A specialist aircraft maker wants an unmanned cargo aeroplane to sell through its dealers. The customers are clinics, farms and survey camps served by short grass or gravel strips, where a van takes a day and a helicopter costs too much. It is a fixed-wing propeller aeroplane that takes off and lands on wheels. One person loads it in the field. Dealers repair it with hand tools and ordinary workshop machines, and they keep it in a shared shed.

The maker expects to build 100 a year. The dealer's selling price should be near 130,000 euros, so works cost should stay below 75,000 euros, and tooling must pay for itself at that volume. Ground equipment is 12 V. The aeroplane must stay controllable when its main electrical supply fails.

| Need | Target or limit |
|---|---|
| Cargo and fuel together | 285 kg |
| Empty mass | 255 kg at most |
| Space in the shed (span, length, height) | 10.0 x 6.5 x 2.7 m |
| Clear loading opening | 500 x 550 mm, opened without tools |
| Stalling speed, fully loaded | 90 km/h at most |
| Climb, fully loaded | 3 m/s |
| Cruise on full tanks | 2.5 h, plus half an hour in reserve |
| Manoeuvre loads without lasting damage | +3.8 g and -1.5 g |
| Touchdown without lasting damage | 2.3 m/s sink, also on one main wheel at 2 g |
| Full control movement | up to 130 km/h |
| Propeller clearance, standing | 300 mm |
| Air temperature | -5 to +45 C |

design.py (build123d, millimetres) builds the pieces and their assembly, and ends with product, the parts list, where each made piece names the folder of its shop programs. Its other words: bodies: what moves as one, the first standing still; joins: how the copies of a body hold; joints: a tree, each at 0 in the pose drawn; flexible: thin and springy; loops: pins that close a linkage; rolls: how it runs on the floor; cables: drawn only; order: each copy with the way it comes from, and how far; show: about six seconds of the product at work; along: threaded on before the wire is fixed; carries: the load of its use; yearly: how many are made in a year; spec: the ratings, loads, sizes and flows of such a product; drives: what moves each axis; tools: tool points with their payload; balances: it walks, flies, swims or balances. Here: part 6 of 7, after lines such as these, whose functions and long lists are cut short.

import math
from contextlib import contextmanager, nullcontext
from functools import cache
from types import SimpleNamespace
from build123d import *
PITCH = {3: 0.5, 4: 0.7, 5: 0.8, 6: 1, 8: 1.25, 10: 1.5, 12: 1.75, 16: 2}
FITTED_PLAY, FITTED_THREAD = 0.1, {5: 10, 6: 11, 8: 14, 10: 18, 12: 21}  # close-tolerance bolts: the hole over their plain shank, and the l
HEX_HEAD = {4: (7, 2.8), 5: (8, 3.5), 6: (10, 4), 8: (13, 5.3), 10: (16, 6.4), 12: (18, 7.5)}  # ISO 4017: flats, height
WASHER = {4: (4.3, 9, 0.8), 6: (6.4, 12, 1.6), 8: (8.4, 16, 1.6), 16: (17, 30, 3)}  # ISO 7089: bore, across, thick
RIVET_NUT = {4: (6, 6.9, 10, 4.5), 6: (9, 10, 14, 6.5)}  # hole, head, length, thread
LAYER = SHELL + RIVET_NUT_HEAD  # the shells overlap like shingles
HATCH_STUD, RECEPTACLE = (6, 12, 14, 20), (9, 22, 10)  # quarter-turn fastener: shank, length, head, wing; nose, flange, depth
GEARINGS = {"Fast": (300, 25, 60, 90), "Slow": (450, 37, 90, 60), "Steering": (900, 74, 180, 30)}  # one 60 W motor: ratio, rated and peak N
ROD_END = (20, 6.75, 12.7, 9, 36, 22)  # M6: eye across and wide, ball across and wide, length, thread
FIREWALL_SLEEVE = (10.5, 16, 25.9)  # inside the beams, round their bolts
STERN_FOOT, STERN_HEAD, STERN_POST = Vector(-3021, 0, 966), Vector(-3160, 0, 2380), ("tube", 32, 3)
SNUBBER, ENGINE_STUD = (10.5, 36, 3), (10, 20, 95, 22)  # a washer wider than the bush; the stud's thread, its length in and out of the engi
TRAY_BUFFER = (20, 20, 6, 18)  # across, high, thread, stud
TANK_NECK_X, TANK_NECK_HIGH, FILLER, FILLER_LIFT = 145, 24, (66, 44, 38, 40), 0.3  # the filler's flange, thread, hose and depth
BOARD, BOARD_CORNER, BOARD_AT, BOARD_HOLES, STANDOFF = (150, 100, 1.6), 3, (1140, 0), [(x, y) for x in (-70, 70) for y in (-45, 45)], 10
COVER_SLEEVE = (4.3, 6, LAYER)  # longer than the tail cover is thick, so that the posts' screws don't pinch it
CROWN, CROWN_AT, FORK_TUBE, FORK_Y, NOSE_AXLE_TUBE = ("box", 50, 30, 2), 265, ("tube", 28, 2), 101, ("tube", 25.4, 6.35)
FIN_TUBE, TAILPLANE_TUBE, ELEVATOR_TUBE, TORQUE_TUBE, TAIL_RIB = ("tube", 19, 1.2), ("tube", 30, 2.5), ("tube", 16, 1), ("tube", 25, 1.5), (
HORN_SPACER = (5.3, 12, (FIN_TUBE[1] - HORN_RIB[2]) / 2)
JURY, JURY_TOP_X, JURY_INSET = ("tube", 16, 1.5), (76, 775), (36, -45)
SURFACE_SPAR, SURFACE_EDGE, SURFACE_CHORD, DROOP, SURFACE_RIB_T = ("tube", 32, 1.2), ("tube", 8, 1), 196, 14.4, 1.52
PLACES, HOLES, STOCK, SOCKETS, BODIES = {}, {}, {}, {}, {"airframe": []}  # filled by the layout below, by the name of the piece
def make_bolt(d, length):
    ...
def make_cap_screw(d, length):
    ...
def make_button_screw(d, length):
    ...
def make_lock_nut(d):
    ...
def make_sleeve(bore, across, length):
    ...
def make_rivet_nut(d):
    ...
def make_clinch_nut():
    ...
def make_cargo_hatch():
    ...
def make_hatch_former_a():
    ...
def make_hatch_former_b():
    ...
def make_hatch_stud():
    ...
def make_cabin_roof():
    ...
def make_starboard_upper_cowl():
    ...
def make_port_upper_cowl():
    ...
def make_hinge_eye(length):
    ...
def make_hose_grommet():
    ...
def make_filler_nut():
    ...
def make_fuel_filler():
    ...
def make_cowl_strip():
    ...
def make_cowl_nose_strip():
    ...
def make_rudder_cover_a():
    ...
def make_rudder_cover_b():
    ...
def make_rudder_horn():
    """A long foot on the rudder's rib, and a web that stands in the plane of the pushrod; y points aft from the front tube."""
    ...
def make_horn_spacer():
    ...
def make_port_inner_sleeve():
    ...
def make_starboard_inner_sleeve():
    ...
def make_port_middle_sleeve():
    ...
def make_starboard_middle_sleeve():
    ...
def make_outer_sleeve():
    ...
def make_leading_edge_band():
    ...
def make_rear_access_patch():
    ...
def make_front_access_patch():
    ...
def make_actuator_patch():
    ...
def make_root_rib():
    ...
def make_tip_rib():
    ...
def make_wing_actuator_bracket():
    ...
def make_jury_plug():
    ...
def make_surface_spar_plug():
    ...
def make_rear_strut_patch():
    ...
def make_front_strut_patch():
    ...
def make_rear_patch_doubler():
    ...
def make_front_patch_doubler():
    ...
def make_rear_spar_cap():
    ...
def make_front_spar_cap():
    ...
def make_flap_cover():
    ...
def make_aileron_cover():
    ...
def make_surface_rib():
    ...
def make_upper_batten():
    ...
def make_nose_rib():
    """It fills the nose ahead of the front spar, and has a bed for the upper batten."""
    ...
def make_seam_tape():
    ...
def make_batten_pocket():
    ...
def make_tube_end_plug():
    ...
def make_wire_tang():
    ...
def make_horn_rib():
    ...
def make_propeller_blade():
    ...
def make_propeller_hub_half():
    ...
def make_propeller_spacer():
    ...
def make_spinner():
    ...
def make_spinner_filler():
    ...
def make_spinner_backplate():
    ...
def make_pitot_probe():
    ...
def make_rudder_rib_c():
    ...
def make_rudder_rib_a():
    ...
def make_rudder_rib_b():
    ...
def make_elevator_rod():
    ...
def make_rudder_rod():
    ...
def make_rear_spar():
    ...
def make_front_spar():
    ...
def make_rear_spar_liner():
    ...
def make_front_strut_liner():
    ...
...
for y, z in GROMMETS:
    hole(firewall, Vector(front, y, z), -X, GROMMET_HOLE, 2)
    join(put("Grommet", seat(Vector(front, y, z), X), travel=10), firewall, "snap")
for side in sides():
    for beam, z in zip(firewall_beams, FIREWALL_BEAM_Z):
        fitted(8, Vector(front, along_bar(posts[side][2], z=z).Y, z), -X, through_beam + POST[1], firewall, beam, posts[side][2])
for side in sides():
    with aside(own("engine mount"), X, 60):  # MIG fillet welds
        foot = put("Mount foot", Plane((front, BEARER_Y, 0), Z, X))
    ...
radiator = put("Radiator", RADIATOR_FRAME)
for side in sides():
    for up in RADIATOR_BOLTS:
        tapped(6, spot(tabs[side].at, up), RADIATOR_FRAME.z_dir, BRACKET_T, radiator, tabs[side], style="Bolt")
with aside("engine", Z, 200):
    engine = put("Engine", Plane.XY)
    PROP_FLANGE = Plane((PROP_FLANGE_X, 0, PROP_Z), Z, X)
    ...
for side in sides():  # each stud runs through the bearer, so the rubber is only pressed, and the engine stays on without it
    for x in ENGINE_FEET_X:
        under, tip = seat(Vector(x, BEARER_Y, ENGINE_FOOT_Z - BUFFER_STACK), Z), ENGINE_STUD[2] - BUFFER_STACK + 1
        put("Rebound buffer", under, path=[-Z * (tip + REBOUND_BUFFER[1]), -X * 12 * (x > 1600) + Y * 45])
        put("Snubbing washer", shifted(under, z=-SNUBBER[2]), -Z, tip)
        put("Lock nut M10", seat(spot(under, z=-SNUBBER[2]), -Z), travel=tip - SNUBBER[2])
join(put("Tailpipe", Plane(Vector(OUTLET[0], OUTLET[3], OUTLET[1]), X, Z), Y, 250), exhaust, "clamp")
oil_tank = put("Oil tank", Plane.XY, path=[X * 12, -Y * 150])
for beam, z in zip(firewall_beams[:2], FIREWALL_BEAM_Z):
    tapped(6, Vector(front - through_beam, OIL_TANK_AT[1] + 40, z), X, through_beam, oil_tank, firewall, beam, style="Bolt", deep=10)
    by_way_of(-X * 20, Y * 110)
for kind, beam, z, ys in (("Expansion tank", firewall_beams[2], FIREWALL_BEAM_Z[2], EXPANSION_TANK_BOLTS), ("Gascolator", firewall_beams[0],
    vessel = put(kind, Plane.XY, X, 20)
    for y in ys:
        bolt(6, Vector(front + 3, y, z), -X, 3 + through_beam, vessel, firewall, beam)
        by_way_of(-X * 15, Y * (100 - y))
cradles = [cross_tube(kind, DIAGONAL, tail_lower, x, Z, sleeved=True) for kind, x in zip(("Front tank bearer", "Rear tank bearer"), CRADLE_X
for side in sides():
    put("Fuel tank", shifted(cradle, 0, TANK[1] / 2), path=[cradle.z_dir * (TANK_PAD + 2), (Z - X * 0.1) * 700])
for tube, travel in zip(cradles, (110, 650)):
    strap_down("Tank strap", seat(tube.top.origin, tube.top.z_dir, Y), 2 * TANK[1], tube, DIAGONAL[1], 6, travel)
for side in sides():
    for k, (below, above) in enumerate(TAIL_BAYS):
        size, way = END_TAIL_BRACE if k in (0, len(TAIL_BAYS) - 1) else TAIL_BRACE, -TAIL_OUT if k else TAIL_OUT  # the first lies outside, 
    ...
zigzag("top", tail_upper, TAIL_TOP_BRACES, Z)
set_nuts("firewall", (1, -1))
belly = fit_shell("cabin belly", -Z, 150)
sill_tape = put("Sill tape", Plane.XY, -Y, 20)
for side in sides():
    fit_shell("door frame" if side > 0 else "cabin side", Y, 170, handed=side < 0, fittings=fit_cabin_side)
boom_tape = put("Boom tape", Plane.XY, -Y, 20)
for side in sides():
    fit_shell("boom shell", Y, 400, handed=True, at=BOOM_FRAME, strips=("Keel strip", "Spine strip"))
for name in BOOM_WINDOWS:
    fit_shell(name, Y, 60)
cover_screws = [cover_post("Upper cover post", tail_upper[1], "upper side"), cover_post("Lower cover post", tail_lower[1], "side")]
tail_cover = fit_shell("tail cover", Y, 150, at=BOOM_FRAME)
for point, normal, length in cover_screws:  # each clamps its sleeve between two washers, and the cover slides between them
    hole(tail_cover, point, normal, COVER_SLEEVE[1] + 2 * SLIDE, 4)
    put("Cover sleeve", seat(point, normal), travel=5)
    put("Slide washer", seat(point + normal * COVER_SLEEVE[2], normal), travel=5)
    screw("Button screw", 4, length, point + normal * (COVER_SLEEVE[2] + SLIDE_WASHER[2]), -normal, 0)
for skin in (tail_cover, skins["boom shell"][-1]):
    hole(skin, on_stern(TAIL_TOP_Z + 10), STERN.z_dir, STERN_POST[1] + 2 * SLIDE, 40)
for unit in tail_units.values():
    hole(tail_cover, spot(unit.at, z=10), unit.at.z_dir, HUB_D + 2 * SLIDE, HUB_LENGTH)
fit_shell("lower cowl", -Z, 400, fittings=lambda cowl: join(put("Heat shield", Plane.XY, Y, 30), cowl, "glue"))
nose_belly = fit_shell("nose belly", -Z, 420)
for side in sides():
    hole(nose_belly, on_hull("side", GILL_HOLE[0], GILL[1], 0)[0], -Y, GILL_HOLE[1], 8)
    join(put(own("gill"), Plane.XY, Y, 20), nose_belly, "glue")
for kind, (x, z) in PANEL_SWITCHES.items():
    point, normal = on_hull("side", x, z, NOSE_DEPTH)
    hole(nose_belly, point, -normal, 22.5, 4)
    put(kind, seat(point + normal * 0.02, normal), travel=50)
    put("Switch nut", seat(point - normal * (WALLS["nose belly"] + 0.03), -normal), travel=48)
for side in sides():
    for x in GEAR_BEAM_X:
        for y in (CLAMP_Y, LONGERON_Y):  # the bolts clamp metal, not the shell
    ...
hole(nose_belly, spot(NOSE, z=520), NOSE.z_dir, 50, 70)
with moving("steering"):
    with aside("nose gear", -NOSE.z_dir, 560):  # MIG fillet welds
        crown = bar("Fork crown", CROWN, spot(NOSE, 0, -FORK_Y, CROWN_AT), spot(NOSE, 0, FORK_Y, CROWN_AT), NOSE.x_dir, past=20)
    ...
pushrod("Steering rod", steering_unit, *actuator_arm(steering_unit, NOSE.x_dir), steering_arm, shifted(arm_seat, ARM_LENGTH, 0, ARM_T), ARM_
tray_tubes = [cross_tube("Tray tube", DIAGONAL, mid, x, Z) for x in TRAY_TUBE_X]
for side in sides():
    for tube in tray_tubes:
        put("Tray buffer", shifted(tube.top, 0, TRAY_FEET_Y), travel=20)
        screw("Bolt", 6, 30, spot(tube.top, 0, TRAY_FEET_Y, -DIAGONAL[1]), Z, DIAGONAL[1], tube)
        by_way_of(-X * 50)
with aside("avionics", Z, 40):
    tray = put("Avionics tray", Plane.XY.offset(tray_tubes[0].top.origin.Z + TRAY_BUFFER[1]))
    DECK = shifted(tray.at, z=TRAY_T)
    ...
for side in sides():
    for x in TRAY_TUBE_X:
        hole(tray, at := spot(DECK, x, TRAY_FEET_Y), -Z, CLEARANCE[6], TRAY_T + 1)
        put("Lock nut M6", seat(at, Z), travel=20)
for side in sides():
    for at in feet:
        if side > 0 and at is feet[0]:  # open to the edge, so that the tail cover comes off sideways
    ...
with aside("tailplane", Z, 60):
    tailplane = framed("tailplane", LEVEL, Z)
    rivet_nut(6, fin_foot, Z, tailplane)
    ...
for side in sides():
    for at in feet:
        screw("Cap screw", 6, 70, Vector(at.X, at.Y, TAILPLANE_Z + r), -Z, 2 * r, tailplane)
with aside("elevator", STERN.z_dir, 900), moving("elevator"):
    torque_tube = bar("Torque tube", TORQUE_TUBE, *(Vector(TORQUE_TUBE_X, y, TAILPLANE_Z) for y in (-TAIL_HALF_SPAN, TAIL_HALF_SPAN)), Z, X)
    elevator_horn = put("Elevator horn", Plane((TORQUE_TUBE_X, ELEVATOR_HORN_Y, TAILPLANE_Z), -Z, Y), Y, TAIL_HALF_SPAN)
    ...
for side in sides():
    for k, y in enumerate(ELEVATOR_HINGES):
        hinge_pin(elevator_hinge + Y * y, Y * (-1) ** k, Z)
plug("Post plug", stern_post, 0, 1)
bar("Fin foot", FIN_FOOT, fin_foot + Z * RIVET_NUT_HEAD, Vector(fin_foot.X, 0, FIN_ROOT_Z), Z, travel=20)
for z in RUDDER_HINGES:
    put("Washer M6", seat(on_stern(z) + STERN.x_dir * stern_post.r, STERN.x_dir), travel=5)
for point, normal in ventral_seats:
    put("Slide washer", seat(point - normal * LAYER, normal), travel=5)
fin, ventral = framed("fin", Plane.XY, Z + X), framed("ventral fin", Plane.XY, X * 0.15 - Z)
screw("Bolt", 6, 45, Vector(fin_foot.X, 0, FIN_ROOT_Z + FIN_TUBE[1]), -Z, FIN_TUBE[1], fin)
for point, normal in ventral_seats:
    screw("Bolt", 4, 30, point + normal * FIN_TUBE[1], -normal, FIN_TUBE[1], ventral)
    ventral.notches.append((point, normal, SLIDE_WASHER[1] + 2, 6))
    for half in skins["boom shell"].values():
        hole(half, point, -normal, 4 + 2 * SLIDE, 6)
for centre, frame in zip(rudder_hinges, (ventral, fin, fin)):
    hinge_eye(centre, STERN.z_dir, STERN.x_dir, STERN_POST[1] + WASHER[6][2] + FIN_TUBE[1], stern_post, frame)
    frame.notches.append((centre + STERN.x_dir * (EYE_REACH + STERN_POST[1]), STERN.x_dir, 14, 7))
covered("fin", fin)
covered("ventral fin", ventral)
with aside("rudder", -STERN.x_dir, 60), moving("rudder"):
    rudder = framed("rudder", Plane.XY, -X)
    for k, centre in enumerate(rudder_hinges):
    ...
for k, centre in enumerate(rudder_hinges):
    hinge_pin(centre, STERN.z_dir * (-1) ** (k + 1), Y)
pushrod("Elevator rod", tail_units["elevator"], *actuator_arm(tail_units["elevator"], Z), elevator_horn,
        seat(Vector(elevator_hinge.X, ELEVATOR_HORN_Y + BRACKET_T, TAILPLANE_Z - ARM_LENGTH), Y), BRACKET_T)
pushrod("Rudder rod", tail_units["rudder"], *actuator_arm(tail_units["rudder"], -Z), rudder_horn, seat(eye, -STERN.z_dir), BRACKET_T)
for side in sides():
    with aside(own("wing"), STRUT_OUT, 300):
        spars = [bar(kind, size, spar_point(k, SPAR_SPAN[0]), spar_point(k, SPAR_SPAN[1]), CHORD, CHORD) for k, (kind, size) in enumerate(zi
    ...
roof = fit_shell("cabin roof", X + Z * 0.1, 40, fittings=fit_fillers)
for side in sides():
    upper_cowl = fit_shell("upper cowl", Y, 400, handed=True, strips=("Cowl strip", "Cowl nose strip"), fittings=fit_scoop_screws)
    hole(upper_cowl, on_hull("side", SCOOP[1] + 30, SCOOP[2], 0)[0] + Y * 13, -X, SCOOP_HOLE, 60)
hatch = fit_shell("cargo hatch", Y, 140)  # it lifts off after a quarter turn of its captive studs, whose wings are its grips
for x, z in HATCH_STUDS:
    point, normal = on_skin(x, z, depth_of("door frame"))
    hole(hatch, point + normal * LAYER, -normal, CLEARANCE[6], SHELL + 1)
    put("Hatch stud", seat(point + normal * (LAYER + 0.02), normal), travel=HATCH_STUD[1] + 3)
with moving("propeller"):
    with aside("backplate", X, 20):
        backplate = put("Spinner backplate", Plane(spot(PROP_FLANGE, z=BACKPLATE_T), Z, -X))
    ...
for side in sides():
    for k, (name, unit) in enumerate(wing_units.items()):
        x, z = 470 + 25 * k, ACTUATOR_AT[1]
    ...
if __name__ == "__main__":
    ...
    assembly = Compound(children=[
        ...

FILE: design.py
        *[at * make_rudder_rib_a() for at in PLACES["Rudder rib A"]],  # Rudder rib A
        *[at * make_rudder_rib_b() for at in PLACES["Rudder rib B"]],  # Rudder rib B
        *[at * make_rudder_rib_c() for at in PLACES["Rudder rib C"]],  # Rudder rib C
        *[at * make_horn_spacer() for at in PLACES["Horn spacer"]],  # Horn spacer
        *[at * make_rudder_cover_a() for at in PLACES["Rudder cover A"]],  # Rudder cover A
        *[at * make_rudder_cover_b() for at in PLACES["Rudder cover B"]],  # Rudder cover B
        *[at * make_rudder_horn() for at in PLACES["Rudder horn"]],  # Rudder horn
        *[at * make_elevator_rod() for at in PLACES["Elevator rod"]],  # Elevator rod
        *[at * make_rudder_rod() for at in PLACES["Rudder rod"]],  # Rudder rod
        *[at * make_rear_spar() for at in PLACES["Rear spar"]],  # Rear spar
        *[at * make_front_spar() for at in PLACES["Front spar"]],  # Front spar
        *[at * make_rear_spar_liner() for at in PLACES["Rear spar liner"]],  # Rear spar liner
        *[at * make_front_strut_liner() for at in PLACES["Front strut liner"]],  # Front strut liner
        *[at * make_front_root_liner() for at in PLACES["Front root liner"]],  # Front root liner
        *[at * make_root_rib() for at in PLACES["Root rib"]],  # Root rib
        *[at * make_port_strut_beam() for at in PLACES["Port strut beam"]],  # Port strut beam
        *[at * make_actuator_tube() for at in PLACES["Actuator tube"]],  # Actuator tube
        *[at * make_tube_end_plug() for at in PLACES["Tube end plug"]],  # Tube end plug
        *[at * make_wire_tang() for at in PLACES["Wire tang"]],  # Wire tang
        *[at * make_wing_actuator_bracket() for at in PLACES["Wing actuator bracket"]],  # Wing actuator bracket
        *[at * make_jury_tube() for at in PLACES["Jury tube"]],  # Jury tube
        *[at * make_drag_tube() for at in PLACES["Drag tube"]],  # Drag tube
        *[at * make_nose_rib() for at in PLACES["Nose rib"]],  # Nose rib
        *[at * make_upper_batten() for at in PLACES["Upper batten"]],  # Upper batten
        *[at * make_port_inner_sleeve() for at in PLACES["Port inner sleeve"]],  # Port inner sleeve
        *[at * make_port_middle_sleeve() for at in PLACES["Port middle sleeve"]],  # Port middle sleeve
        *[at * make_rear_patch_doubler() for at in PLACES["Rear patch doubler"]],  # Rear patch doubler
        *[at * make_front_patch_doubler() for at in PLACES["Front patch doubler"]],  # Front patch doubler
        *[at * make_tip_rib() for at in PLACES["Tip rib"]],  # Tip rib
        *[at * make_tip_tube() for at in PLACES["Tip tube"]],  # Tip tube
        *[at * make_outer_sleeve() for at in PLACES["Outer sleeve"]],  # Outer sleeve
        *[at * make_rear_spar_cap() for at in PLACES["Rear spar cap"]],  # Rear spar cap
        *[at * make_front_spar_cap() for at in PLACES["Front spar cap"]],  # Front spar cap
        *[at * make_seam_tape() for at in PLACES["Seam tape"]],  # Seam tape
        *[at * make_batten_pocket() for at in PLACES["Batten pocket"]],  # Batten pocket
        *[at * make_lower_batten() for at in PLACES["Lower batten"]],  # Lower batten
        *[at * make_leading_edge_band() for at in PLACES["Leading edge band"]],  # Leading edge band
        *[at * make_rear_jury_leg() for at in PLACES["Rear jury leg"]],  # Rear jury leg
        *[at * make_front_jury_leg() for at in PLACES["Front jury leg"]],  # Front jury leg
        *[at * make_pitot_probe() for at in PLACES["Pitot probe"]],  # Pitot probe
        *[at * make_front_strut_patch() for at in PLACES["Front strut patch"]],  # Front strut patch
        *[at * make_front_lift_strut() for at in PLACES["Front lift strut"]],  # Front lift strut
        *[at * make_strut_block() for at in PLACES["Strut block"]],  # Strut block
        *[at * make_rear_strut_patch() for at in PLACES["Rear strut patch"]],  # Rear strut patch
        *[at * make_rear_lift_strut() for at in PLACES["Rear lift strut"]],  # Rear lift strut
        *[at * make_port_jury_bar() for at in PLACES["Port jury bar"]],  # Port jury bar
        *[at * make_starboard_jury_bar() for at in PLACES["Starboard jury bar"]],  # Starboard jury bar
        *[at * make_jury_plug() for at in PLACES["Jury plug"]],  # Jury plug
        *[at * make_rear_access_patch() for at in PLACES["Rear access patch"]],  # Rear access patch
        *[at * make_front_access_patch() for at in PLACES["Front access patch"]],  # Front access patch
        *[at * make_actuator_patch() for at in PLACES["Actuator patch"]],  # Actuator patch
        *[at * make_port_flap_spar() for at in PLACES["Port flap spar"]],  # Port flap spar
        *[at * make_horn_rib() for at in PLACES["Horn rib"]],  # Horn rib
        *[at * make_surface_rib() for at in PLACES["Surface rib"]],  # Surface rib
        *[at * make_flap_edge() for at in PLACES["Flap edge"]],  # Flap edge
        *[at * make_flap_cover() for at in PLACES["Flap cover"]],  # Flap cover
        *[at * make_surface_spar_plug() for at in PLACES["Surface spar plug"]],  # Surface spar plug
        *[at * make_wing_rod() for at in PLACES["Wing rod"]],  # Wing rod
        *[at * make_port_aileron_spar() for at in PLACES["Port aileron spar"]],  # Port aileron spar
        *[at * make_aileron_edge() for at in PLACES["Aileron edge"]],  # Aileron edge
        *[at * make_aileron_cover() for at in PLACES["Aileron cover"]],  # Aileron cover
        *[at * make_starboard_strut_beam() for at in PLACES["Starboard strut beam"]],  # Starboard strut beam
        *[at * make_starboard_inner_sleeve() for at in PLACES["Starboard inner sleeve"]],  # Starboard inner sleeve
        *[at * make_starboard_middle_sleeve() for at in PLACES["Starboard middle sleeve"]],  # Starboard middle sleeve
        *[at * make_starboard_flap_spar() for at in PLACES["Starboard flap spar"]],  # Starboard flap spar
        *[at * make_starboard_aileron_spar() for at in PLACES["Starboard aileron spar"]],  # Starboard aileron spar
        *[at * make_cabin_roof() for at in PLACES["Cabin roof"]],  # Cabin roof
        *[at * make_fuel_filler() for at in PLACES["Fuel filler"]],  # Fuel filler
        *[at * make_filler_nut() for at in PLACES["Filler nut"]],  # Filler nut
        *[at * make_port_upper_cowl() for at in PLACES["Port upper cowl"]],  # Port upper cowl
        *[at * make_cowl_strip() for at in PLACES["Cowl strip"]],  # Cowl strip
        *[at * make_cowl_nose_strip() for at in PLACES["Cowl nose strip"]],  # Cowl nose strip
        *[at * make_starboard_upper_cowl() for at in PLACES["Starboard upper cowl"]],  # Starboard upper cowl
        *[at * make_cargo_hatch() for at in PLACES["Cargo hatch"]],  # Cargo hatch
        *[at * make_hatch_former_a() for at in PLACES["Hatch former A"]],  # Hatch former A
        *[at * make_hatch_former_b() for at in PLACES["Hatch former B"]],  # Hatch former B
        *[at * make_hatch_stud() for at in PLACES["Hatch stud"]],  # Hatch stud
        *[at * make_spinner_backplate() for at in PLACES["Spinner backplate"]],  # Spinner backplate
        *[at * make_propeller_spacer() for at in PLACES["Propeller spacer"]],  # Propeller spacer
        *[at * make_propeller_hub_half() for at in PLACES["Propeller hub half"]],  # Propeller hub half
        *[at * make_propeller_blade() for at in PLACES["Propeller blade"]],  # Propeller blade
        *[at * make_spinner() for at in PLACES["Spinner"]],  # Spinner
        *[at * make_spinner_filler() for at in PLACES["Spinner filler"]],  # Spinner filler
        *[at * make_hose_grommet() for at in PLACES["Hose grommet"]],  # Hose grommet
        *[at * make_bolt(4, 30) for at in PLACES["Bolt M4x30"]],  # Bolt M4x30
        *[at * make_bolt(6, 16) for at in PLACES["Bolt M6x16"]],  # Bolt M6x16
        *[at * make_bolt(6, 30) for at in PLACES["Bolt M6x30"]],  # Bolt M6x30
        *[at * make_bolt(6, 40) for at in PLACES["Bolt M6x40"]],  # Bolt M6x40
        *[at * make_bolt(6, 45) for at in PLACES["Bolt M6x45"]],  # Bolt M6x45
        *[at * make_bolt(6, 50) for at in PLACES["Bolt M6x50"]],  # Bolt M6x50
        *[at * make_bolt(6, 80) for at in PLACES["Bolt M6x80"]],  # Bolt M6x80
        *[at * make_bolt(8, 70) for at in PLACES["Bolt M8x70"]],  # Bolt M8x70
        *[at * make_bolt(8, 100) for at in PLACES["Bolt M8x100"]],  # Bolt M8x100
        *[at * make_bolt(10, 60) for at in PLACES["Bolt M10x60"]],  # Bolt M10x60
        *[at * make_bolt(12, 130) for at in PLACES["Bolt M12x130"]],  # Bolt M12x130
        *[at * make_button_screw(4, 6) for at in PLACES["Button screw M4x6"]],  # Button screw M4x6
        *[at * make_button_screw(4, 8) for at in PLACES["Button screw M4x8"]],  # Button screw M4x8
        *[at * make_button_screw(4, 12) for at in PLACES["Button screw M4x12"]],  # Button screw M4x12
        *[at * make_button_screw(4, 16) for at in PLACES["Button screw M4x16"]],  # Button screw M4x16
        *[at * make_button_screw(4, 25) for at in PLACES["Button screw M4x25"]],  # Button screw M4x25
        *[at * make_button_screw(4, 35) for at in PLACES["Button screw M4x35"]],  # Button screw M4x35
        *[at * make_button_screw(5, 50) for at in PLACES["Button screw M5x50"]],  # Button screw M5x50
        *[at * make_button_screw(6, 16) for at in PLACES["Button screw M6x16"]],  # Button screw M6x16
        *[at * make_button_screw(6, 25) for at in PLACES["Button screw M6x25"]],  # Button screw M6x25
        *[at * make_cap_screw(3, 6) for at in PLACES["Cap screw M3x6"]],  # Cap screw M3x6
        *[at * make_cap_screw(4, 10) for at in PLACES["Cap screw M4x10"]],  # Cap screw M4x10
        *[at * make_cap_screw(4, 12) for at in PLACES["Cap screw M4x12"]],  # Cap screw M4x12
        *[at * make_cap_screw(4, 16) for at in PLACES["Cap screw M4x16"]],  # Cap screw M4x16
        *[at * make_cap_screw(4, 20) for at in PLACES["Cap screw M4x20"]],  # Cap screw M4x20
        *[at * make_cap_screw(6, 16) for at in PLACES["Cap screw M6x16"]],  # Cap screw M6x16
        *[at * make_cap_screw(6, 35) for at in PLACES["Cap screw M6x35"]],  # Cap screw M6x35
        *[at * make_cap_screw(6, 70) for at in PLACES["Cap screw M6x70"]],  # Cap screw M6x70
        *[at * make_cap_screw(8, 20) for at in PLACES["Cap screw M8x20"]],  # Cap screw M8x20
        *[at * make_cap_screw(8, 40) for at in PLACES["Cap screw M8x40"]],  # Cap screw M8x40
        *[at * make_cap_screw(8, 80) for at in PLACES["Cap screw M8x80"]],  # Cap screw M8x80
        *[at * make_cap_screw(8, 110) for at in PLACES["Cap screw M8x110"]],  # Cap screw M8x110
        *[at * make_clinch_nut() for at in PLACES["Clinch nut M4"]],  # Clinch nut M4
        *[at * make_bolt(5, 30) for at in PLACES["Fitted bolt M5x30"]],  # Fitted bolt M5x30
        *[at * make_bolt(5, 40) for at in PLACES["Fitted bolt M5x40"]],  # Fitted bolt M5x40
        *[at * make_bolt(5, 62) for at in PLACES["Fitted bolt M5x62"]],  # Fitted bolt M5x62
        *[at * make_bolt(6, 36) for at in PLACES["Fitted bolt M6x36"]],  # Fitted bolt M6x36
        *[at * make_bolt(6, 38) for at in PLACES["Fitted bolt M6x38"]],  # Fitted bolt M6x38
        *[at * make_bolt(6, 42) for at in PLACES["Fitted bolt M6x42"]],  # Fitted bolt M6x42
        *[at * make_bolt(6, 52) for at in PLACES["Fitted bolt M6x52"]],  # Fitted bolt M6x52
        *[at * make_bolt(6, 54) for at in PLACES["Fitted bolt M6x54"]],  # Fitted bolt M6x54
        *[at * make_bolt(6, 58) for at in PLACES["Fitted bolt M6x58"]],  # Fitted bolt M6x58
        *[at * make_bolt(6, 66) for at in PLACES["Fitted bolt M6x66"]],  # Fitted bolt M6x66
        *[at * make_bolt(8, 46) for at in PLACES["Fitted bolt M8x46"]],  # Fitted bolt M8x46
        *[at * make_bolt(8, 50) for at in PLACES["Fitted bolt M8x50"]],  # Fitted bolt M8x50
        *[at * make_bolt(8, 56) for at in PLACES["Fitted bolt M8x56"]],  # Fitted bolt M8x56
        *[at * make_bolt(8, 68) for at in PLACES["Fitted bolt M8x68"]],  # Fitted bolt M8x68
        *[at * make_bolt(8, 74) for at in PLACES["Fitted bolt M8x74"]],  # Fitted bolt M8x74
        *[at * make_bolt(8, 76) for at in PLACES["Fitted bolt M8x76"]],  # Fitted bolt M8x76
        *[at * make_bolt(8, 80) for at in PLACES["Fitted bolt M8x80"]],  # Fitted bolt M8x80
        *[at * make_bolt(8, 82) for at in PLACES["Fitted bolt M8x82"]],  # Fitted bolt M8x82
        *[at * make_bolt(8, 92) for at in PLACES["Fitted bolt M8x92"]],  # Fitted bolt M8x92
        *[at * make_bolt(8, 110) for at in PLACES["Fitted bolt M8x110"]],  # Fitted bolt M8x110
        *[at * make_bolt(10, 46) for at in PLACES["Fitted bolt M10x46"]],  # Fitted bolt M10x46
        *[at * make_bolt(10, 50) for at in PLACES["Fitted bolt M10x50"]],  # Fitted bolt M10x50
        *[at * make_bolt(10, 78) for at in PLACES["Fitted bolt M10x78"]],  # Fitted bolt M10x78
        *[at * make_bolt(10, 84) for at in PLACES["Fitted bolt M10x84"]],  # Fitted bolt M10x84
        *[at * make_bolt(10, 86) for at in PLACES["Fitted bolt M10x86"]],  # Fitted bolt M10x86
        *[at * make_bolt(10, 102) for at in PLACES["Fitted bolt M10x102"]],  # Fitted bolt M10x102
        *[at * make_bolt(12, 82) for at in PLACES["Fitted bolt M12x82"]],  # Fitted bolt M12x82
        *[at * make_bolt(12, 106) for at in PLACES["Fitted bolt M12x106"]],  # Fitted bolt M12x106
        *[at * make_bolt(12, 142) for at in PLACES["Fitted bolt M12x142"]],  # Fitted bolt M12x142
        *[at * make_bolt(12, 250) for at in PLACES["Fitted bolt M12x250"]],  # Fitted bolt M12x250
        *[at * make_hinge_eye(30) for at in PLACES["Hinge eye M6x30"]],  # Hinge eye M6x30
        *[at * make_hinge_eye(40) for at in PLACES["Hinge eye M6x40"]],  # Hinge eye M6x40
        *[at * make_hinge_eye(50) for at in PLACES["Hinge eye M6x50"]],  # Hinge eye M6x50
        *[at * make_hinge_eye(60) for at in PLACES["Hinge eye M6x60"]],  # Hinge eye M6x60
        *[at * make_lock_nut(4) for at in PLACES["Lock nut M4"]],  # Lock nut M4
        *[at * make_lock_nut(5) for at in PLACES["Lock nut M5"]],  # Lock nut M5
        *[at * make_lock_nut(6) for at in PLACES["Lock nut M6"]],  # Lock nut M6

        *[at * make_lock_nut(8) for at in PLACES["Lock nut M8"]],  # Lock nut M8
        *[at * make_lock_nut(10) for at in PLACES["Lock nut M10"]],  # Lock nut M10
        *[at * make_lock_nut(12) for at in PLACES["Lock nut M12"]],  # Lock nut M12
        *[at * make_lock_nut(16) for at in PLACES["Lock nut M16"]],  # Lock nut M16
        *[at * make_rivet_nut(4) for at in PLACES["Rivet nut M4"]],  # Rivet nut M4
        *[at * make_rivet_nut(6) for at in PLACES["Rivet nut M6"]],  # Rivet nut M6
        *[at * make_sleeve(*WASHER[6]) for at in PLACES["Washer M6"]],  # Washer M6
        *[at * make_sleeve(*WASHER[16]) for at in PLACES["Washer M16"]],  # Washer M16
    ])


SHELL_FINISH, CLOTH_FINISH, PAINT = "#dcdddf plastic", "#d6d7d9 fabric", "#cfd0d2 paint"
ENGINE = "petrol aero motor, flat-four, 74.5 kW at 5800 rpm with 2.43:1 gearbox, starter, twin ignition, oil-to-coolant cooler and 250 W generator with regulator"
ACTUATOR = "rotary servo actuator 12 V 60 W, brushless, {}:1 spur gears, {} N m rated, {} N m peak, magnetic encoder, CAN, IP67"
MOMENTS = {"propeller": 300, "steering": 65, "rudder": 35, "elevator": 22, "port aileron": 24, "starboard aileron": 24,
           "port flap": 30, "starboard flap": 30}  # N m; the surfaces at full throw and 130 km/h, the flaps at 105 km/h
THROTTLE_ACTUATOR = "throttle servo actuator 12 V 10 W, 3 N m rated, CAN"


def made(kind, material, finish):
    return {"folder": kind.lower().replace(" ", "_").replace("-", "_"), "material": material, "finish": finish}


def thread(male, d, start, end, pitch=None):
    return {"male": male, "d": d, "pitch": pitch or PITCH[d], "from": [0, 0, start], "to": [0, 0, end]}


def threads(kind):
    return [{"male": False, "d": h.d, "pitch": PITCH[h.d], "from": list(h.at), "to": list(h.at + h.along * h.depth)} for h in HOLES[kind] if h.tapped]


def unit_entry(name, grams, material="ABS"):
    return {"bought": name, "material": material, "finish": "black plastic" if material == "ABS" else material, "grams": grams}


def actuator_entry(gearing, part, finish, grams):
    return {"bought": ACTUATOR.format(*GEARINGS[gearing]), "material": "aluminium", "finish": finish, "grams": grams, "threads": threads(f"{gearing} actuator {part}")}


def rivet_nut_entry(d):
    _, _, length, threaded = RIVET_NUT[d]
    return {"bought": f"blind rivet nut M{d}, reduced head, sheet 0.5-3, steel", "material": "zinc steel", "finish": "zinc steel", "grams": {4: 1.1, 6: 3.6}[d],
            "threads": [thread(False, d, threaded - length, -length)]}


def fitted_entry(d, length):
    flats, height = HEX_HEAD[d]
    return {"bought": f"close-tolerance hexagon bolt M{d} x {length}, plain shank, {FITTED_THREAD[d]} of thread, class 10.9", "material": "alloy steel", "finish": "zinc steel",
            "grams": round((0.866 * flats ** 2 * height + 0.77 * d ** 2 * length) * 0.00785, 1), "threads": [thread(True, d, FITTED_THREAD[d] - length, -length)]}


def hinge_eye_entry(length):
    return {"bought": f"shouldered eye bolt M6 x {length}, plain shank, 6.2 mm eye", "material": "stainless steel", "finish": "stainless steel", "grams": round(7 + 0.22 * length), "threads": [thread(True, 6, 20 - length, -length)]}


def buffer_entry(size, grams):
    across, high, d, stud = size
    return {"bought": f"bonded rubber isolator {across} x {high}, M{d} male and female", "material": "rubber", "finish": "black rubber", "grams": grams,
            "threads": [thread(True, d, high, high + stud), thread(False, d, 0, d + 1)]}


def switch_entry(name, finish):
    return {"bought": name, "material": "PA6", "finish": finish, "grams": 60, "threads": [thread(True, 22, 0, -45, 1)]}


def sleeve_entry(size):
    return {"bought": "aluminium spacer {} x {} x {}".format(*size), "material": "aluminium", "finish": "aluminium", "grams": round((size[1] ** 2 - size[0] ** 2) * size[2] / 470, 1)}


def plug_entry(size):
    return {"bought": f"domed tube plug for {size[1]} x {size[2]} tube", "material": "TPE", "finish": "dark grey plastic", "grams": round(size[1] ** 3 / 3000)}


product = {
    "name": "E-300 Enterprise cargo UAV",
    "yearly": 100,
    "pieces": {
        "Gear beam": made("Gear beam", "aluminium 7075-T6", "anodised aluminium"),
        "Floor beam": made("Floor beam", "aluminium 6061-T6", "anodised aluminium"),
        "Cargo floor": made("Cargo floor", "plywood", "birch"),
        "Port lower longeron": made("Port lower longeron", "aluminium 7075-T6", "anodised aluminium"),
        "Longeron doubler": made("Longeron doubler", "aluminium 7075-T6", "anodised aluminium"),
        "Port rear post": made("Port rear post", "aluminium 6061-T6", "anodised aluminium"),
        "Front post": made("Front post", "aluminium 6061-T6", "anodised aluminium"),
        "Firewall post": made("Firewall post", "aluminium 7075-T6", "anodised aluminium"),
        "Port top longeron": made("Port top longeron", "aluminium 6061-T6", "anodised aluminium"),
        "Starboard top longeron": made("Starboard top longeron", "aluminium 6061-T6", "anodised aluminium"),
        "Port frame brace": made("Port frame brace", "aluminium 6061-T6", "anodised aluminium"),
        "Starboard frame brace": made("Starboard frame brace", "aluminium 6061-T6", "anodised aluminium"),
        "Roof brace": made("Roof brace", "aluminium 6061-T6", "anodised aluminium"),
        "Floor beam nut": made("Floor beam nut", "aluminium 6061-T6", "anodised aluminium"),
        "Tail keel brace C": made("Tail keel brace C", "aluminium 6061-T6", "anodised aluminium"),
        "Upper yoke": made("Upper yoke", "aluminium 6061-T6", "anodised aluminium"),
        "Lower yoke": made("Lower yoke", "aluminium 6061-T6", "anodised aluminium"),
        "Beam shim": {"bought": "shim ring DIN 988 6 x 12 x 0.5", "material": "stainless steel", "finish": "stainless steel", "grams": 0.3},
        "Lock pin": {"bought": "clevis pin 10 x 70, 1.6 mm cross hole, class 10.9, zinc-plated", "material": "alloy steel", "finish": "zinc steel", "grams": 51},
        "Long lock pin": {"bought": "clevis pin 10 x 80, 1.6 mm cross hole, class 10.9, zinc-plated", "material": "alloy steel", "finish": "zinc steel", "grams": 57},
        "Lock clip": {"bought": "R-clip for a 10 mm pin, 1.5 mm wire", "material": "spring steel", "finish": "zinc steel", "grams": 1.2, "flexible": True},
        "Port nose longeron": made("Port nose longeron", "aluminium 6061-T6", "anodised aluminium"),
        "Cabin diagonal": made("Cabin diagonal", "aluminium 6061-T6", "anodised aluminium"),
        "Port nose diagonal": made("Port nose diagonal", "aluminium 7075-T6", "anodised aluminium"),
        "Screen brace": made("Screen brace", "aluminium 6061-T6", "anodised aluminium"),
        "Starboard lower longeron": made("Starboard lower longeron", "aluminium 7075-T6", "anodised aluminium"),
        "Starboard rear post": made("Starboard rear post", "aluminium 6061-T6", "anodised aluminium"),
        "Starboard nose longeron": made("Starboard nose longeron", "aluminium 6061-T6", "anodised aluminium"),
        "Starboard nose diagonal": made("Starboard nose diagonal", "aluminium 7075-T6", "anodised aluminium"),
        "Rear carry-through": made("Rear carry-through", "aluminium 6061-T6", "anodised aluminium"),
        "Front carry-through": made("Front carry-through", "aluminium 6061-T6", "anodised aluminium"),
        "Port upper tail longeron": made("Port upper tail longeron", "aluminium 6061-T6", "aluminium"),
        "Starboard upper tail longeron": made("Starboard upper tail longeron", "aluminium 6061-T6", "aluminium"),
        "Port lower tail longeron": made("Port lower tail longeron", "aluminium 6061-T6", "aluminium"),
        "Starboard lower tail longeron": made("Starboard lower tail longeron", "aluminium 6061-T6", "aluminium"),
        "Tail keel brace A": made("Tail keel brace A", "aluminium 6061-T6", "anodised aluminium"),
        "Tail keel brace B": made("Tail keel brace B", "aluminium 6061-T6", "anodised aluminium"),
        "Tail plate": made("Tail plate", "aluminium 6061-T6", "anodised aluminium"),
        "Tail actuator plate": made("Tail actuator plate", "aluminium 6061-T6", "anodised aluminium"),
        "Stern post": made("Stern post", "aluminium 6061-T6", "anodised aluminium"),
        "Upper gusset": made("Upper gusset", "aluminium 5052-H32", "anodised aluminium"),
        "Lower gusset": made("Lower gusset", "aluminium 5052-H32", "anodised aluminium"),
        "Lower leg tube": made("Lower leg tube", "aluminium 7075-T6", "anodised aluminium"),
        "Leg block": made("Leg block", "aluminium 6061-T6", "anodised aluminium"),
        "Leg bush": made("Leg bush", "acetal (POM)", "white plastic"),
        "Upper leg tube": made("Upper leg tube", "aluminium 6061-T6", "anodised aluminium"),
        "Steering bracket": made("Steering bracket", "aluminium 6061-T6", "anodised aluminium"),
        "Firewall beam low": made("Firewall beam low", "aluminium 6061-T6", "anodised aluminium"),
        "Firewall beam middle": made("Firewall beam middle", "structural steel S355", "zinc steel"),
        "Firewall beam high": made("Firewall beam high", "aluminium 6061-T6", "anodised aluminium"),
        "Firewall": made("Firewall", "stainless steel 304", "stainless steel"),
        "Mount foot": made("Mount foot", "structural steel S355", PAINT),
        "Engine bearer": made("Engine bearer", "structural steel S355", PAINT),
        "Bearer prop": made("Bearer prop", "structural steel S355", PAINT),
        "Bearer bush": made("Bearer bush", "structural steel S355", PAINT),
        "Radiator tab": made("Radiator tab", "structural steel S355", PAINT),
        "Front tank bearer": made("Front tank bearer", "aluminium 6061-T6", "anodised aluminium"),
        "Rear tank bearer": made("Rear tank bearer", "aluminium 6061-T6", "anodised aluminium"),
        "Tank strap": {"bought": "polyester lashing strap 25 mm with ratchet tensioner and bolt-on end plates, 5 kN", "material": "fabric", "finish": "black fabric", "grams": 190},
        "Bearer sleeve": {"bought": "NBR hose 25 x 29, 330 long", "material": "rubber NBR", "finish": "black rubber", "grams": 68},
        "Tail side brace A": made("Tail side brace A", "aluminium 6061-T6", "anodised aluminium"),
        "Tail side brace B": made("Tail side brace B", "aluminium 6061-T6", "anodised aluminium"),
        "Tail side brace C": made("Tail side brace C", "aluminium 6061-T6", "anodised aluminium"),
        "Tail side brace D": made("Tail side brace D", "aluminium 6061-T6", "anodised aluminium"),
        "Tail side brace E": made("Tail side brace E", "aluminium 6061-T6", "anodised aluminium"),
        "Tail post": made("Tail post", "aluminium 6061-T6", "anodised aluminium"),
        "Tail top brace A": made("Tail top brace A", "aluminium 6061-T6", "anodised aluminium"),
        "Tail top brace B": made("Tail top brace B", "aluminium 6061-T6", "anodised aluminium"),
        "Tail top brace C": made("Tail top brace C", "aluminium 6061-T6", "anodised aluminium"),
        "Cabin belly": made("Cabin belly", "ASA", SHELL_FINISH),
        "Door frame": made("Door frame", "ASA", SHELL_FINISH),
        "Tank cover": made("Tank cover", "ASA", SHELL_FINISH),
        "Inspection cover": made("Inspection cover", "ASA", SHELL_FINISH),
        "Side former A": made("Side former A", "ASA", SHELL_FINISH),
        "Side former B": made("Side former B", "ASA", SHELL_FINISH),
        "Hatch former A": made("Hatch former A", "ASA", SHELL_FINISH),
        "Hatch former B": made("Hatch former B", "ASA", SHELL_FINISH),
        "Boom former A": made("Boom former A", "ASA", SHELL_FINISH),
        "Boom former B": made("Boom former B", "ASA", SHELL_FINISH),
        "Boom former C": made("Boom former C", "ASA", SHELL_FINISH),
        "Rail bracket A": made("Rail bracket A", "ASA", SHELL_FINISH),
        "Rail bracket B": made("Rail bracket B", "ASA", SHELL_FINISH),
        "Keel nut plate": made("Keel nut plate", "aluminium 5052-H32", "aluminium"),
        "Slide washer": {"bought": "nylon washer 4.3 x 24 x 2", "material": "PA6", "finish": "white plastic", "grams": 1},
        "Hatch stud": {"bought": "captive quarter-turn stud 6 x 12 with wing head", "material": "stainless steel", "finish": "stainless steel", "grams": 8, "threads": [thread(True, 6, -2, -HATCH_STUD[1])]},
        "Hatch receptacle": {"bought": "sprung receptacle for a 6 mm quarter-turn stud, with bonding flange", "material": "stainless steel", "finish": "stainless steel", "grams": 7, "threads": [thread(False, 6, LAYER, -RECEPTACLE[2])]},
        "Sill tape": {"bought": "acrylic foam bonding tape 19 x 0.5", "material": "foam", "finish": "grey foam", "grams": 5},
        "Boom tape": {"bought": "acrylic foam bonding tape 19 x 0.5", "material": "foam", "finish": "grey foam", "grams": 5},
        "Heat shield": {"bought": "self-adhesive aluminised glass-fibre heat shield mat, 1.5 thick", "material": "glass fibre", "finish": "aluminium", "grams": 45, "flexible": True},
        "Cargo hatch": made("Cargo hatch", "ASA", SHELL_FINISH),
        "Starboard cabin side": made("Starboard cabin side", "ASA", SHELL_FINISH),
        "Port boom shell": made("Port boom shell", "ASA", SHELL_FINISH),
        "Keel strip": made("Keel strip", "ASA", SHELL_FINISH),
        "Spine strip": made("Spine strip", "ASA", SHELL_FINISH),
        "Starboard boom shell": made("Starboard boom shell", "ASA", SHELL_FINISH),
        "Upper cover post": made("Upper cover post", "aluminium 6061-T6", "anodised aluminium"),
        "Lower cover post": made("Lower cover post", "aluminium 6061-T6", "anodised aluminium"),
        "Tail cover": made("Tail cover", "ASA", SHELL_FINISH),
        "Cover sleeve": sleeve_entry(COVER_SLEEVE),
        "Lower cowl": made("Lower cowl", "PC V0", SHELL_FINISH),
        "Nose belly": made("Nose belly", "ASA", SHELL_FINISH),
        "Port gill": made("Port gill", "PA12", SHELL_FINISH),
        "Starboard gill": made("Starboard gill", "PA12", SHELL_FINISH),
        "Gear spacer": made("Gear spacer", "aluminium 6061-T6", "aluminium"),
        "Port gear plate": made("Port gear plate", "structural steel S355", PAINT),
        "Main leg": made("Main leg", "aluminium 7075-T6", PAINT),
        "Axle bracket": made("Axle bracket", "aluminium 7075-T6", "anodised aluminium"),
        "Main axle": made("Main axle", "alloy steel 34CrNiMo6", "zinc steel"),
        "Torque plate": made("Torque plate", "aluminium 6061-T6", "anodised aluminium"),
        "Wheel hub": made("Wheel hub", "aluminium 6061-T6", "anodised aluminium"),
        "Bearing spacer": made("Bearing spacer", "aluminium 6061-T6", "anodised aluminium"),
        "Rim half": made("Rim half", "aluminium 5052-H32", "dark grey paint"),
        "Brake disc": made("Brake disc", "stainless steel 420", "stainless steel"),
        "Clamp bar": made("Clamp bar", "structural steel S355", PAINT),
        "Starboard gear plate": made("Starboard gear plate", "structural steel S355", PAINT),
        "Fork crown": made("Fork crown", "alloy steel 42CrMo4", PAINT),
        "Nose leg": made("Nose leg", "alloy steel 42CrMo4", PAINT),
        "Fork tube": made("Fork tube", "alloy steel 42CrMo4", PAINT),
        "Leg collar": made("Leg collar", "structural steel S355", PAINT),
        "Nose axle": made("Nose axle", "stainless steel 304", "stainless steel"),
        "Axle collar": made("Axle collar", "aluminium 6061-T6", "anodised aluminium"),
        "Steering sleeve": made("Steering sleeve", "structural steel S355", PAINT),
        "Steering arm": made("Steering arm", "structural steel S355", PAINT),
        "Actuator arm": made("Actuator arm", "aluminium 6061-T6", "anodised aluminium"),
        "Steering rod": made("Steering rod", "aluminium 6061-T6", "anodised aluminium"),
        "Tray tube": made("Tray tube", "aluminium 6061-T6", "anodised aluminium"),
        "Avionics tray": made("Avionics tray", "aluminium 5052-H32", "anodised aluminium"),
        "Main battery strap": made("Main battery strap", "aluminium 5052-H32", "aluminium"),
        "Backup battery strap": made("Backup battery strap", "aluminium 5052-H32", "aluminium"),
        "Cable stop": made("Cable stop", "aluminium 5052-H32", "anodised aluminium"),
        "Power board": made("Power board", "FR4", "green plastic"),
        "Tailplane foot": made("Tailplane foot", "aluminium 6061-T6", "anodised aluminium"),
        "Tailplane frame": made("Tailplane frame", "aluminium 6061-T6", "aluminium"),
        "Tailplane rib B": made("Tailplane rib B", "aluminium 6061-T6", "aluminium"),
        "Tailplane rib A": made("Tailplane rib A", "aluminium 6061-T6", "aluminium"),
        "Tailplane cover": made("Tailplane cover", "fabric", CLOTH_FINISH),
        "Torque tube": made("Torque tube", "aluminium 6061-T6", "aluminium"),
        "Elevator horn": made("Elevator horn", "aluminium 6061-T6", "aluminium"),
        "Elevator frame": made("Elevator frame", "aluminium 6061-T4", "aluminium"),
        "Elevator rib A": made("Elevator rib A", "aluminium 6061-T6", "aluminium"),
        "Elevator rib B": made("Elevator rib B", "aluminium 6061-T6", "aluminium"),
        "Elevator cover A": made("Elevator cover A", "fabric", CLOTH_FINISH),
        "Elevator cover B": made("Elevator cover B", "fabric", CLOTH_FINISH),
        "Fin foot": made("Fin foot", "aluminium 6061-T6", "anodised aluminium"),
        "Fin frame": made("Fin frame", "aluminium 6061-T4", "aluminium"),
        "Fin rib A": made("Fin rib A", "aluminium 6061-T6", "aluminium"),
        "Fin rib B": made("Fin rib B", "aluminium 6061-T6", "aluminium"),
        "Ventral fin frame": made("Ventral fin frame", "aluminium 6061-T4", "aluminium"),
        "Ventral fin rib B": made("Ventral fin rib B", "aluminium 6061-T6", "aluminium"),
        "Ventral fin rib A": made("Ventral fin rib A", "aluminium 6061-T6", "aluminium"),
        "Fin cover A": made("Fin cover A", "fabric", CLOTH_FINISH),
        "Fin cover B": made("Fin cover B", "fabric", CLOTH_FINISH),
        "Ventral fin cover A": made("Ventral fin cover A", "fabric", CLOTH_FINISH),
        "Ventral fin cover B": made("Ventral fin cover B", "fabric", CLOTH_FINISH),
        "Rudder frame": made("Rudder frame", "aluminium 6061-T6", "aluminium"),
        "Rudder rib A": made("Rudder rib A", "aluminium 6061-T6", "aluminium"),
        "Rudder rib B": made("Rudder rib B", "aluminium 6061-T6", "aluminium"),
        "Rudder rib C": made("Rudder rib C", "aluminium 6061-T6", "aluminium"),
        "Horn spacer": sleeve_entry(HORN_SPACER),
        "Rudder cover A": made("Rudder cover A", "fabric", CLOTH_FINISH),
        "Rudder cover B": made("Rudder cover B", "fabric", CLOTH_FINISH),
        "Rudder horn": made("Rudder horn", "aluminium 5052-H32", "anodised aluminium"),
        "Elevator rod": made("Elevator rod", "aluminium 6061-T6", "anodised aluminium"),
        "Rudder rod": made("Rudder rod", "aluminium 6061-T6", "anodised aluminium"),
        "Rear spar": made("Rear spar", "aluminium 6061-T6", "aluminium"),
        "Front spar": made("Front spar", "aluminium 6061-T6", "aluminium"),
        "Rear spar liner": made("Rear spar liner", "aluminium 6061-T6", "anodised aluminium"),
        "Front strut liner": made("Front strut liner", "aluminium 6061-T6", "anodised aluminium"),
        "Front root liner": made("Front root liner", "aluminium 6061-T6", "anodised aluminium"),
        "Root rib": made("Root rib", "plywood", PAINT),
        "Nose rib": made("Nose rib", "plywood", PAINT),
        "Port strut beam": made("Port strut beam", "aluminium 7075-T6", "anodised aluminium"),
        "Starboard strut beam": made("Starboard strut beam", "aluminium 7075-T6", "anodised aluminium"),
        "Actuator tube": made("Actuator tube", "aluminium 6061-T6", "anodised aluminium"),
        "Tube end plug": made("Tube end plug", "aluminium 6061-T6", "aluminium"),
        "Wire tang": made("Wire tang", "structural steel S355", PAINT),
        "Wing actuator bracket": made("Wing actuator bracket", "aluminium 6061-T6", "anodised aluminium"),
        "Jury tube": made("Jury tube", "aluminium 6061-T6", "anodised aluminium"),
        "Drag tube": made("Drag tube", "aluminium 6061-T6", "anodised aluminium"),
        "Upper batten": made("Upper batten", "aluminium 6061-T6", "aluminium"),
        "Port inner sleeve": made("Port inner sleeve", "fabric", CLOTH_FINISH),
        "Port middle sleeve": made("Port middle sleeve", "fabric", CLOTH_FINISH),
        "Rear patch doubler": made("Rear patch doubler", "aluminium 5052-H32", "aluminium"),
        "Front patch doubler": made("Front patch doubler", "aluminium 5052-H32", "aluminium"),
        "Tip rib": made("Tip rib", "plywood", PAINT),
        "Tip tube": made("Tip tube", "aluminium 6061-T6", "anodised aluminium"),
        "Outer sleeve": made("Outer sleeve", "fabric", CLOTH_FINISH),
        "Rear spar cap": made("Rear spar cap", "PA12", "dark grey plastic"),
        "Front spar cap": made("Front spar cap", "PA12", SHELL_FINISH),
        "Batten pocket": made("Batten pocket", "fabric", "#c4c5c7 fabric"),
        "Lower batten": made("Lower batten", "aluminium 6061-T6", "aluminium"),
        "Leading edge band": made("Leading edge band", "PET", SHELL_FINISH),
        "Rear jury leg": made("Rear jury leg", "aluminium 6061-T6", PAINT),
        "Front jury leg": made("Front jury leg", "aluminium 6061-T6", PAINT),
        "Front strut patch": made("Front strut patch", "aluminium 5052-H32", PAINT),
        "Front lift strut": made("Front lift strut", "aluminium 6061-T6", PAINT),
        "Strut block": made("Strut block", "aluminium 6061-T6", "aluminium"),
        "Rear strut patch": made("Rear strut patch", "aluminium 5052-H32", PAINT),
        "Rear lift strut": made("Rear lift strut", "aluminium 6061-T6", PAINT),
        "Port jury bar": made("Port jury bar", "aluminium 6061-T6", PAINT),
        "Starboard jury bar": made("Starboard jury bar", "aluminium 6061-T6", PAINT),
        "Rear access patch": made("Rear access patch", "fabric", CLOTH_FINISH),
        "Front access patch": made("Front access patch", "fabric", CLOTH_FINISH),
        "Actuator patch": made("Actuator patch", "fabric", CLOTH_FINISH),
        "Seam tape": made("Seam tape", "fabric", CLOTH_FINISH),
        "Port flap spar": made("Port flap spar", "aluminium 6061-T6", "aluminium"),
        "Horn rib": made("Horn rib", "aluminium 6061-T6", "aluminium"),
        "Surface rib": made("Surface rib", "aluminium 6061-T6", "aluminium"),
        "Flap edge": made("Flap edge", "aluminium 6061-T6", "aluminium"),
        "Flap cover": made("Flap cover", "fabric", CLOTH_FINISH),
        "Wing rod": made("Wing rod", "aluminium 6061-T6", "anodised aluminium"),
        "Port aileron spar": made("Port aileron spar", "aluminium 6061-T6", "aluminium"),
        "Aileron edge": made("Aileron edge", "aluminium 6061-T6", "aluminium"),
        "Aileron cover": made("Aileron cover", "fabric", CLOTH_FINISH),
        "Starboard inner sleeve": made("Starboard inner sleeve", "fabric", CLOTH_FINISH),
        "Starboard middle sleeve": made("Starboard middle sleeve", "fabric", CLOTH_FINISH),
        "Starboard flap spar": made("Starboard flap spar", "aluminium 6061-T6", "aluminium"),
        "Starboard aileron spar": made("Starboard aileron spar", "aluminium 6061-T6", "aluminium"),
        "Cabin roof": made("Cabin roof", "ASA", SHELL_FINISH),
        "Port upper cowl": made("Port upper cowl", "PC V0", SHELL_FINISH),
        "Cowl strip": made("Cowl strip", "aluminium 5052-H32", "aluminium"),
        "Cowl nose strip": made("Cowl nose strip", "aluminium 5052-H32", "aluminium"),
        "Starboard upper cowl": made("Starboard upper cowl", "PC V0", SHELL_FINISH),
        "Spinner backplate": made("Spinner backplate", "aluminium 5052-H32", "anodised aluminium"),
        "Propeller spacer": made("Propeller spacer", "aluminium 6061-T6", "anodised aluminium"),
        "Propeller hub half": made("Propeller hub half", "aluminium 7075-T6", "anodised aluminium"),
        "Spinner": made("Spinner", "aluminium 3003-H14", PAINT),
        "Spinner filler": made("Spinner filler", "aluminium 5052-H32", PAINT),
        "Lashing eye": {"bought": "lashing eye bolt M6 x 22, stainless", "material": "stainless steel", "finish": "stainless steel", "grams": 35, "threads": [{"male": True, "d": 6, "pitch": 1, "from": [0, 0, 0], "to": [0, 0, -22]}]},
        "Fuel pump": unit_entry("electric fuel pump 12 V 15 W with filter and shut-off valve", 550, "aluminium"),
        "Brake actuator": unit_entry("electric brake master cylinder 12 V 60 W, CAN, with reservoir", 1200, "aluminium"),
        "Fast actuator case": actuator_entry("Fast", "case", "black anodised aluminium", 950),
        "Fast actuator output": actuator_entry("Fast", "output", "aluminium", 150),
        "Slow actuator case": actuator_entry("Slow", "case", "black anodised aluminium", 950),
        "Slow actuator output": actuator_entry("Slow", "output", "aluminium", 150),
        "Steering actuator case": actuator_entry("Steering", "case", "black anodised aluminium", 1100),
        "Steering actuator output": actuator_entry("Steering", "output", "aluminium", 150),
        "Firewall beam sleeve": sleeve_entry(FIREWALL_SLEEVE),
        "Grommet": {"bought": "silicone grommet for a 30 mm hole, bore 22", "material": "silicone", "finish": "black rubber", "grams": 5, "flexible": True},
        "Radiator": {"bought": "coolant radiator with three cores, 372 x 185 x 34", "material": "aluminium", "finish": "aluminium", "grams": 1500, "threads": threads("Radiator")},
        "Engine": {"bought": ENGINE, "material": "aluminium", "finish": "aluminium", "grams": 57000, "threads": threads("Engine")},
        "Propeller shaft": {"bought": ENGINE, "material": "steel", "finish": "blackened steel", "grams": 2200, "threads": threads("Propeller shaft")},
        "Exhaust": {"bought": "stainless exhaust set for the flat-four: four lagged headers and a silencer with heat shield", "material": "stainless steel", "finish": "stainless steel", "grams": 4000},
        "Engine buffer": {"bought": "centre-bonded engine isolator 40 x 30 with spigot and steel flange, silicone, 150 C", "material": "silicone", "finish": "black rubber", "grams": 70},
        "Rebound buffer": {"bought": "rebound ring 36 x 16 for the engine isolator, silicone, 150 C", "material": "silicone", "finish": "black rubber", "grams": 18},
        "Buffer sleeve": {"bought": "steel spacer sleeve 10.5 x 14 x 76", "material": "steel", "finish": "zinc steel", "grams": 40},
        "Snubbing washer": {"bought": "snubbing washer 10.5 x 36 x 3", "material": "steel", "finish": "zinc steel", "grams": 22},
        "Engine stud": {"bought": "stud M10 x 95, 20 screwed in, class 10.9", "material": "alloy steel", "finish": "zinc steel", "grams": 68,
                        "threads": [thread(True, 10, 0, ENGINE_STUD[1]), thread(True, 10, ENGINE_STUD[3] - ENGINE_STUD[2], -ENGINE_STUD[2])]},
        "Tailpipe": {"bought": "lagged stainless tailpipe for a 34 mm outlet, with slit socket and band clamp", "material": "stainless steel", "finish": "stainless steel", "grams": 800},
        "Oil tank": {"bought": "dry-sump oil tank for 3 L, 3.9 L gross, with bracket", "material": "aluminium", "finish": "aluminium", "grams": 1500, "threads": threads("Oil tank")},
        "Expansion tank": {"bought": "coolant expansion tank 0.5 L with filler, 1.2 bar cap and bracket", "material": "aluminium", "finish": "aluminium", "grams": 320},
        "Gascolator": {"bought": "gascolator with strainer, water bowl, drain cock and bracket", "material": "aluminium", "finish": "aluminium", "grams": 220},
        "Fuel tank": {"bought": "polyethylene fuel tank 28 L with a 38 mm neck, a sump outlet and a level sender", "material": "HDPE", "finish": "white plastic", "grams": 2200},
        "Shell spacer": {"bought": "nylon spacer 4.3 x 12 x 2", "material": "PA6", "finish": "white plastic", "grams": 0.2},
        "Stop button": switch_entry("emergency stop button 22 mm, latching, 4 contacts 12 V 10 A", "red plastic"),
        "Switch nut": {"bought": "panel nut M22 x 1", "material": "PA6", "finish": "black plastic", "grams": 2, "threads": [{"male": False, "d": 22, "pitch": 1, "from": [0, 0, 0], "to": [0, 0, 5]}]},
        "Master switch": switch_entry("keyed master switch 22 mm, 2 contacts 12 V 10 A", "black plastic"),
        "Dowel": {"bought": "ISO2338 10x30"},
        "Arm dowel": {"bought": "ISO2338 5x12"},
        "Bearing outer ring": {"bought": "BEARING 6005"},
        "Bearing inner ring": {"bought": "BEARING 6005"},
        "Tyre valve": {"bought": "angled rubber valve of the inner tube, for an 8 mm hole", "material": "rubber", "finish": "black rubber", "grams": 6},
        "Tyre": {"bought": "ribbed aircraft tyre 450 x 150 for a 6 inch rim, 4 ply, with tube", "material": "rubber", "finish": "#c8c9cb rubber", "grams": 2900},
        "Disc carrier": made("Disc carrier", "aluminium 6061-T6", "black anodised aluminium"),
        "Fork eye": made("Fork eye", "structural steel S355", PAINT),
        "Brake caliper": {"bought": "floating hydraulic brake caliper with pads, for a 190 x 4.8 disc", "material": "aluminium", "finish": "black anodised aluminium", "grams": 360, "threads": threads("Brake caliper")},
        "Fork plug": plug_entry(FORK_TUBE),
        "Jam nut": {"bought": "ISO4035 M6"},

        "Rod end body": {"bought": "rod end M6, male, right-hand, bore 6, 6 kN", "material": "zinc steel", "finish": "zinc steel", "grams": 13.6, "threads": [{"male": True, "d": 6, "pitch": 1, "from": [0, 0, -ROD_END[4]], "to": [0, 0, ROD_END[5] - ROD_END[4]]}]},
        "Rod end ball": {"bought": "rod end M6, male, right-hand, bore 6, 6 kN", "material": "bearing steel", "finish": "chrome", "grams": 5.4},
        "Tray buffer": buffer_entry(TRAY_BUFFER, 16),
        "Main battery": unit_entry("LiFePO4 starter battery 12.8 V 12 Ah with protection and thermistor", 1900),
        "Backup battery": unit_entry("LiFePO4 battery 12.8 V 6 Ah with protection and thermistor", 900),
        "Flight controller": unit_entry("flight controller 12 V 5 W with triple inertial unit, compass, barometer, engine inputs, relay outputs and CAN", 220),
        "Command radio": unit_entry("command radio 12 V 10 W with internal aerial", 250),
        "Satellite receiver": unit_entry("satellite receiver with patch aerial, CAN, 12 V 1 W", 70),
        "Contactor": unit_entry("latching contactor 12 V 100 A with starter relay and a 40 A fuse", 300),
        "Backup contactor": unit_entry("latching contactor 12 V 60 A with a 40 A fuse and a 3 A LiFePO4 charger", 240),
        "Throttle actuator case": unit_entry(THROTTLE_ACTUATOR, 170, "aluminium"),
        "Throttle actuator lever": unit_entry(THROTTLE_ACTUATOR, 20, "aluminium"),
        "Standoff": {"bought": "hexagon standoff M3 x 10, female both ends, brass", "material": "brass", "finish": "nickel", "grams": 1.6, "threads": [{"male": False, "d": 3, "pitch": 0.5, "from": [0, 0, 0], "to": [0, 0, STANDOFF]}]},
        "Torque tube plug": plug_entry(TORQUE_TUBE),
        "Clevis pin": {"bought": "clevis pin ISO2341 B 6 x 16, 1.6 mm cross hole, zinc-plated", "material": "free-cutting steel", "finish": "zinc steel", "grams": 4.7},
        "Split pin": {"bought": "split pin 1.6 x 12, opened", "material": "mild steel", "finish": "zinc steel", "grams": 0.14, "flexible": True},
        "Post plug": plug_entry(STERN_POST),
        "Pitot probe": unit_entry("pitot-static probe with air data sensor and clamp for a 16 mm tube, CAN, 12 V 1 W", 90, "aluminium"),
        "Jury plug": plug_entry(JURY),
        "Surface spar plug": plug_entry(SURFACE_SPAR),
        "Fuel filler": {"bought": "deck fuel filler with vented cap, for a 38 mm hose", "material": "aluminium", "finish": "aluminium", "grams": 110, "threads": [thread(True, FILLER[1], 0, -FILLER[3] / 2, 1.5)]},
        "Filler nut": {"bought": "lock nut M44 x 1.5", "material": "aluminium", "finish": "aluminium", "grams": 12, "threads": [thread(False, FILLER[1], 0, 5, 1.5)]},
        "Propeller blade": {"bought": "composite propeller blade, 1600 mm disc, left-hand, 46 mm root sleeve with square collar", "material": "carbon fibre", "finish": SHELL_FINISH, "grams": 780},
        "Hose grommet": {"bought": "rubber grommet for a 10 mm hole, bore 5.5", "material": "rubber", "finish": "black rubber", "grams": 1, "flexible": True},
        "Bolt M4x30": {"bought": "ISO4017 M4x30"},
        "Bolt M6x16": {"bought": "ISO4017 M6x16"},
        "Bolt M6x30": {"bought": "ISO4017 M6x30"},
        "Bolt M6x40": {"bought": "ISO4017 M6x40"},
        "Bolt M6x45": {"bought": "ISO4017 M6x45"},
        "Bolt M6x50": {"bought": "ISO4017 M6x50"},
        "Bolt M6x80": {"bought": "ISO4017 M6x80"},
        "Bolt M8x70": {"bought": "ISO4017 M8x70"},
        "Bolt M8x100": {"bought": "ISO4017 M8x100"},
        "Bolt M10x60": {"bought": "ISO4017 M10x60"},
        "Bolt M12x130": {"bought": "ISO4017 M12x130"},
        "Button screw M4x6": {"bought": "ISO7380 M4x6"},
        "Button screw M4x8": {"bought": "ISO7380 M4x8"},
        "Button screw M4x12": {"bought": "ISO7380 M4x12"},
        "Button screw M4x16": {"bought": "ISO7380 M4x16"},
        "Button screw M4x25": {"bought": "ISO7380 M4x25"},
        "Button screw M4x35": {"bought": "ISO7380 M4x35"},
        "Button screw M5x50": {"bought": "ISO7380 M5x50"},
        "Button screw M6x16": {"bought": "ISO7380 M6x16"},
        "Button screw M6x25": {"bought": "ISO7380 M6x25"},
        "Cap screw M3x6": {"bought": "ISO4762 M3x6"},
        "Cap screw M4x10": {"bought": "ISO4762 M4x10"},
        "Cap screw M4x12": {"bought": "ISO4762 M4x12"},
        "Cap screw M4x16": {"bought": "ISO4762 M4x16"},
        "Cap screw M4x20": {"bought": "ISO4762 M4x20"},
        "Cap screw M6x16": {"bought": "ISO4762 M6x16"},
        "Cap screw M6x35": {"bought": "ISO4762 M6x35"},
        "Cap screw M6x70": {"bought": "ISO4762 M6x70"},
        "Cap screw M8x20": {"bought": "ISO4762 M8x20"},
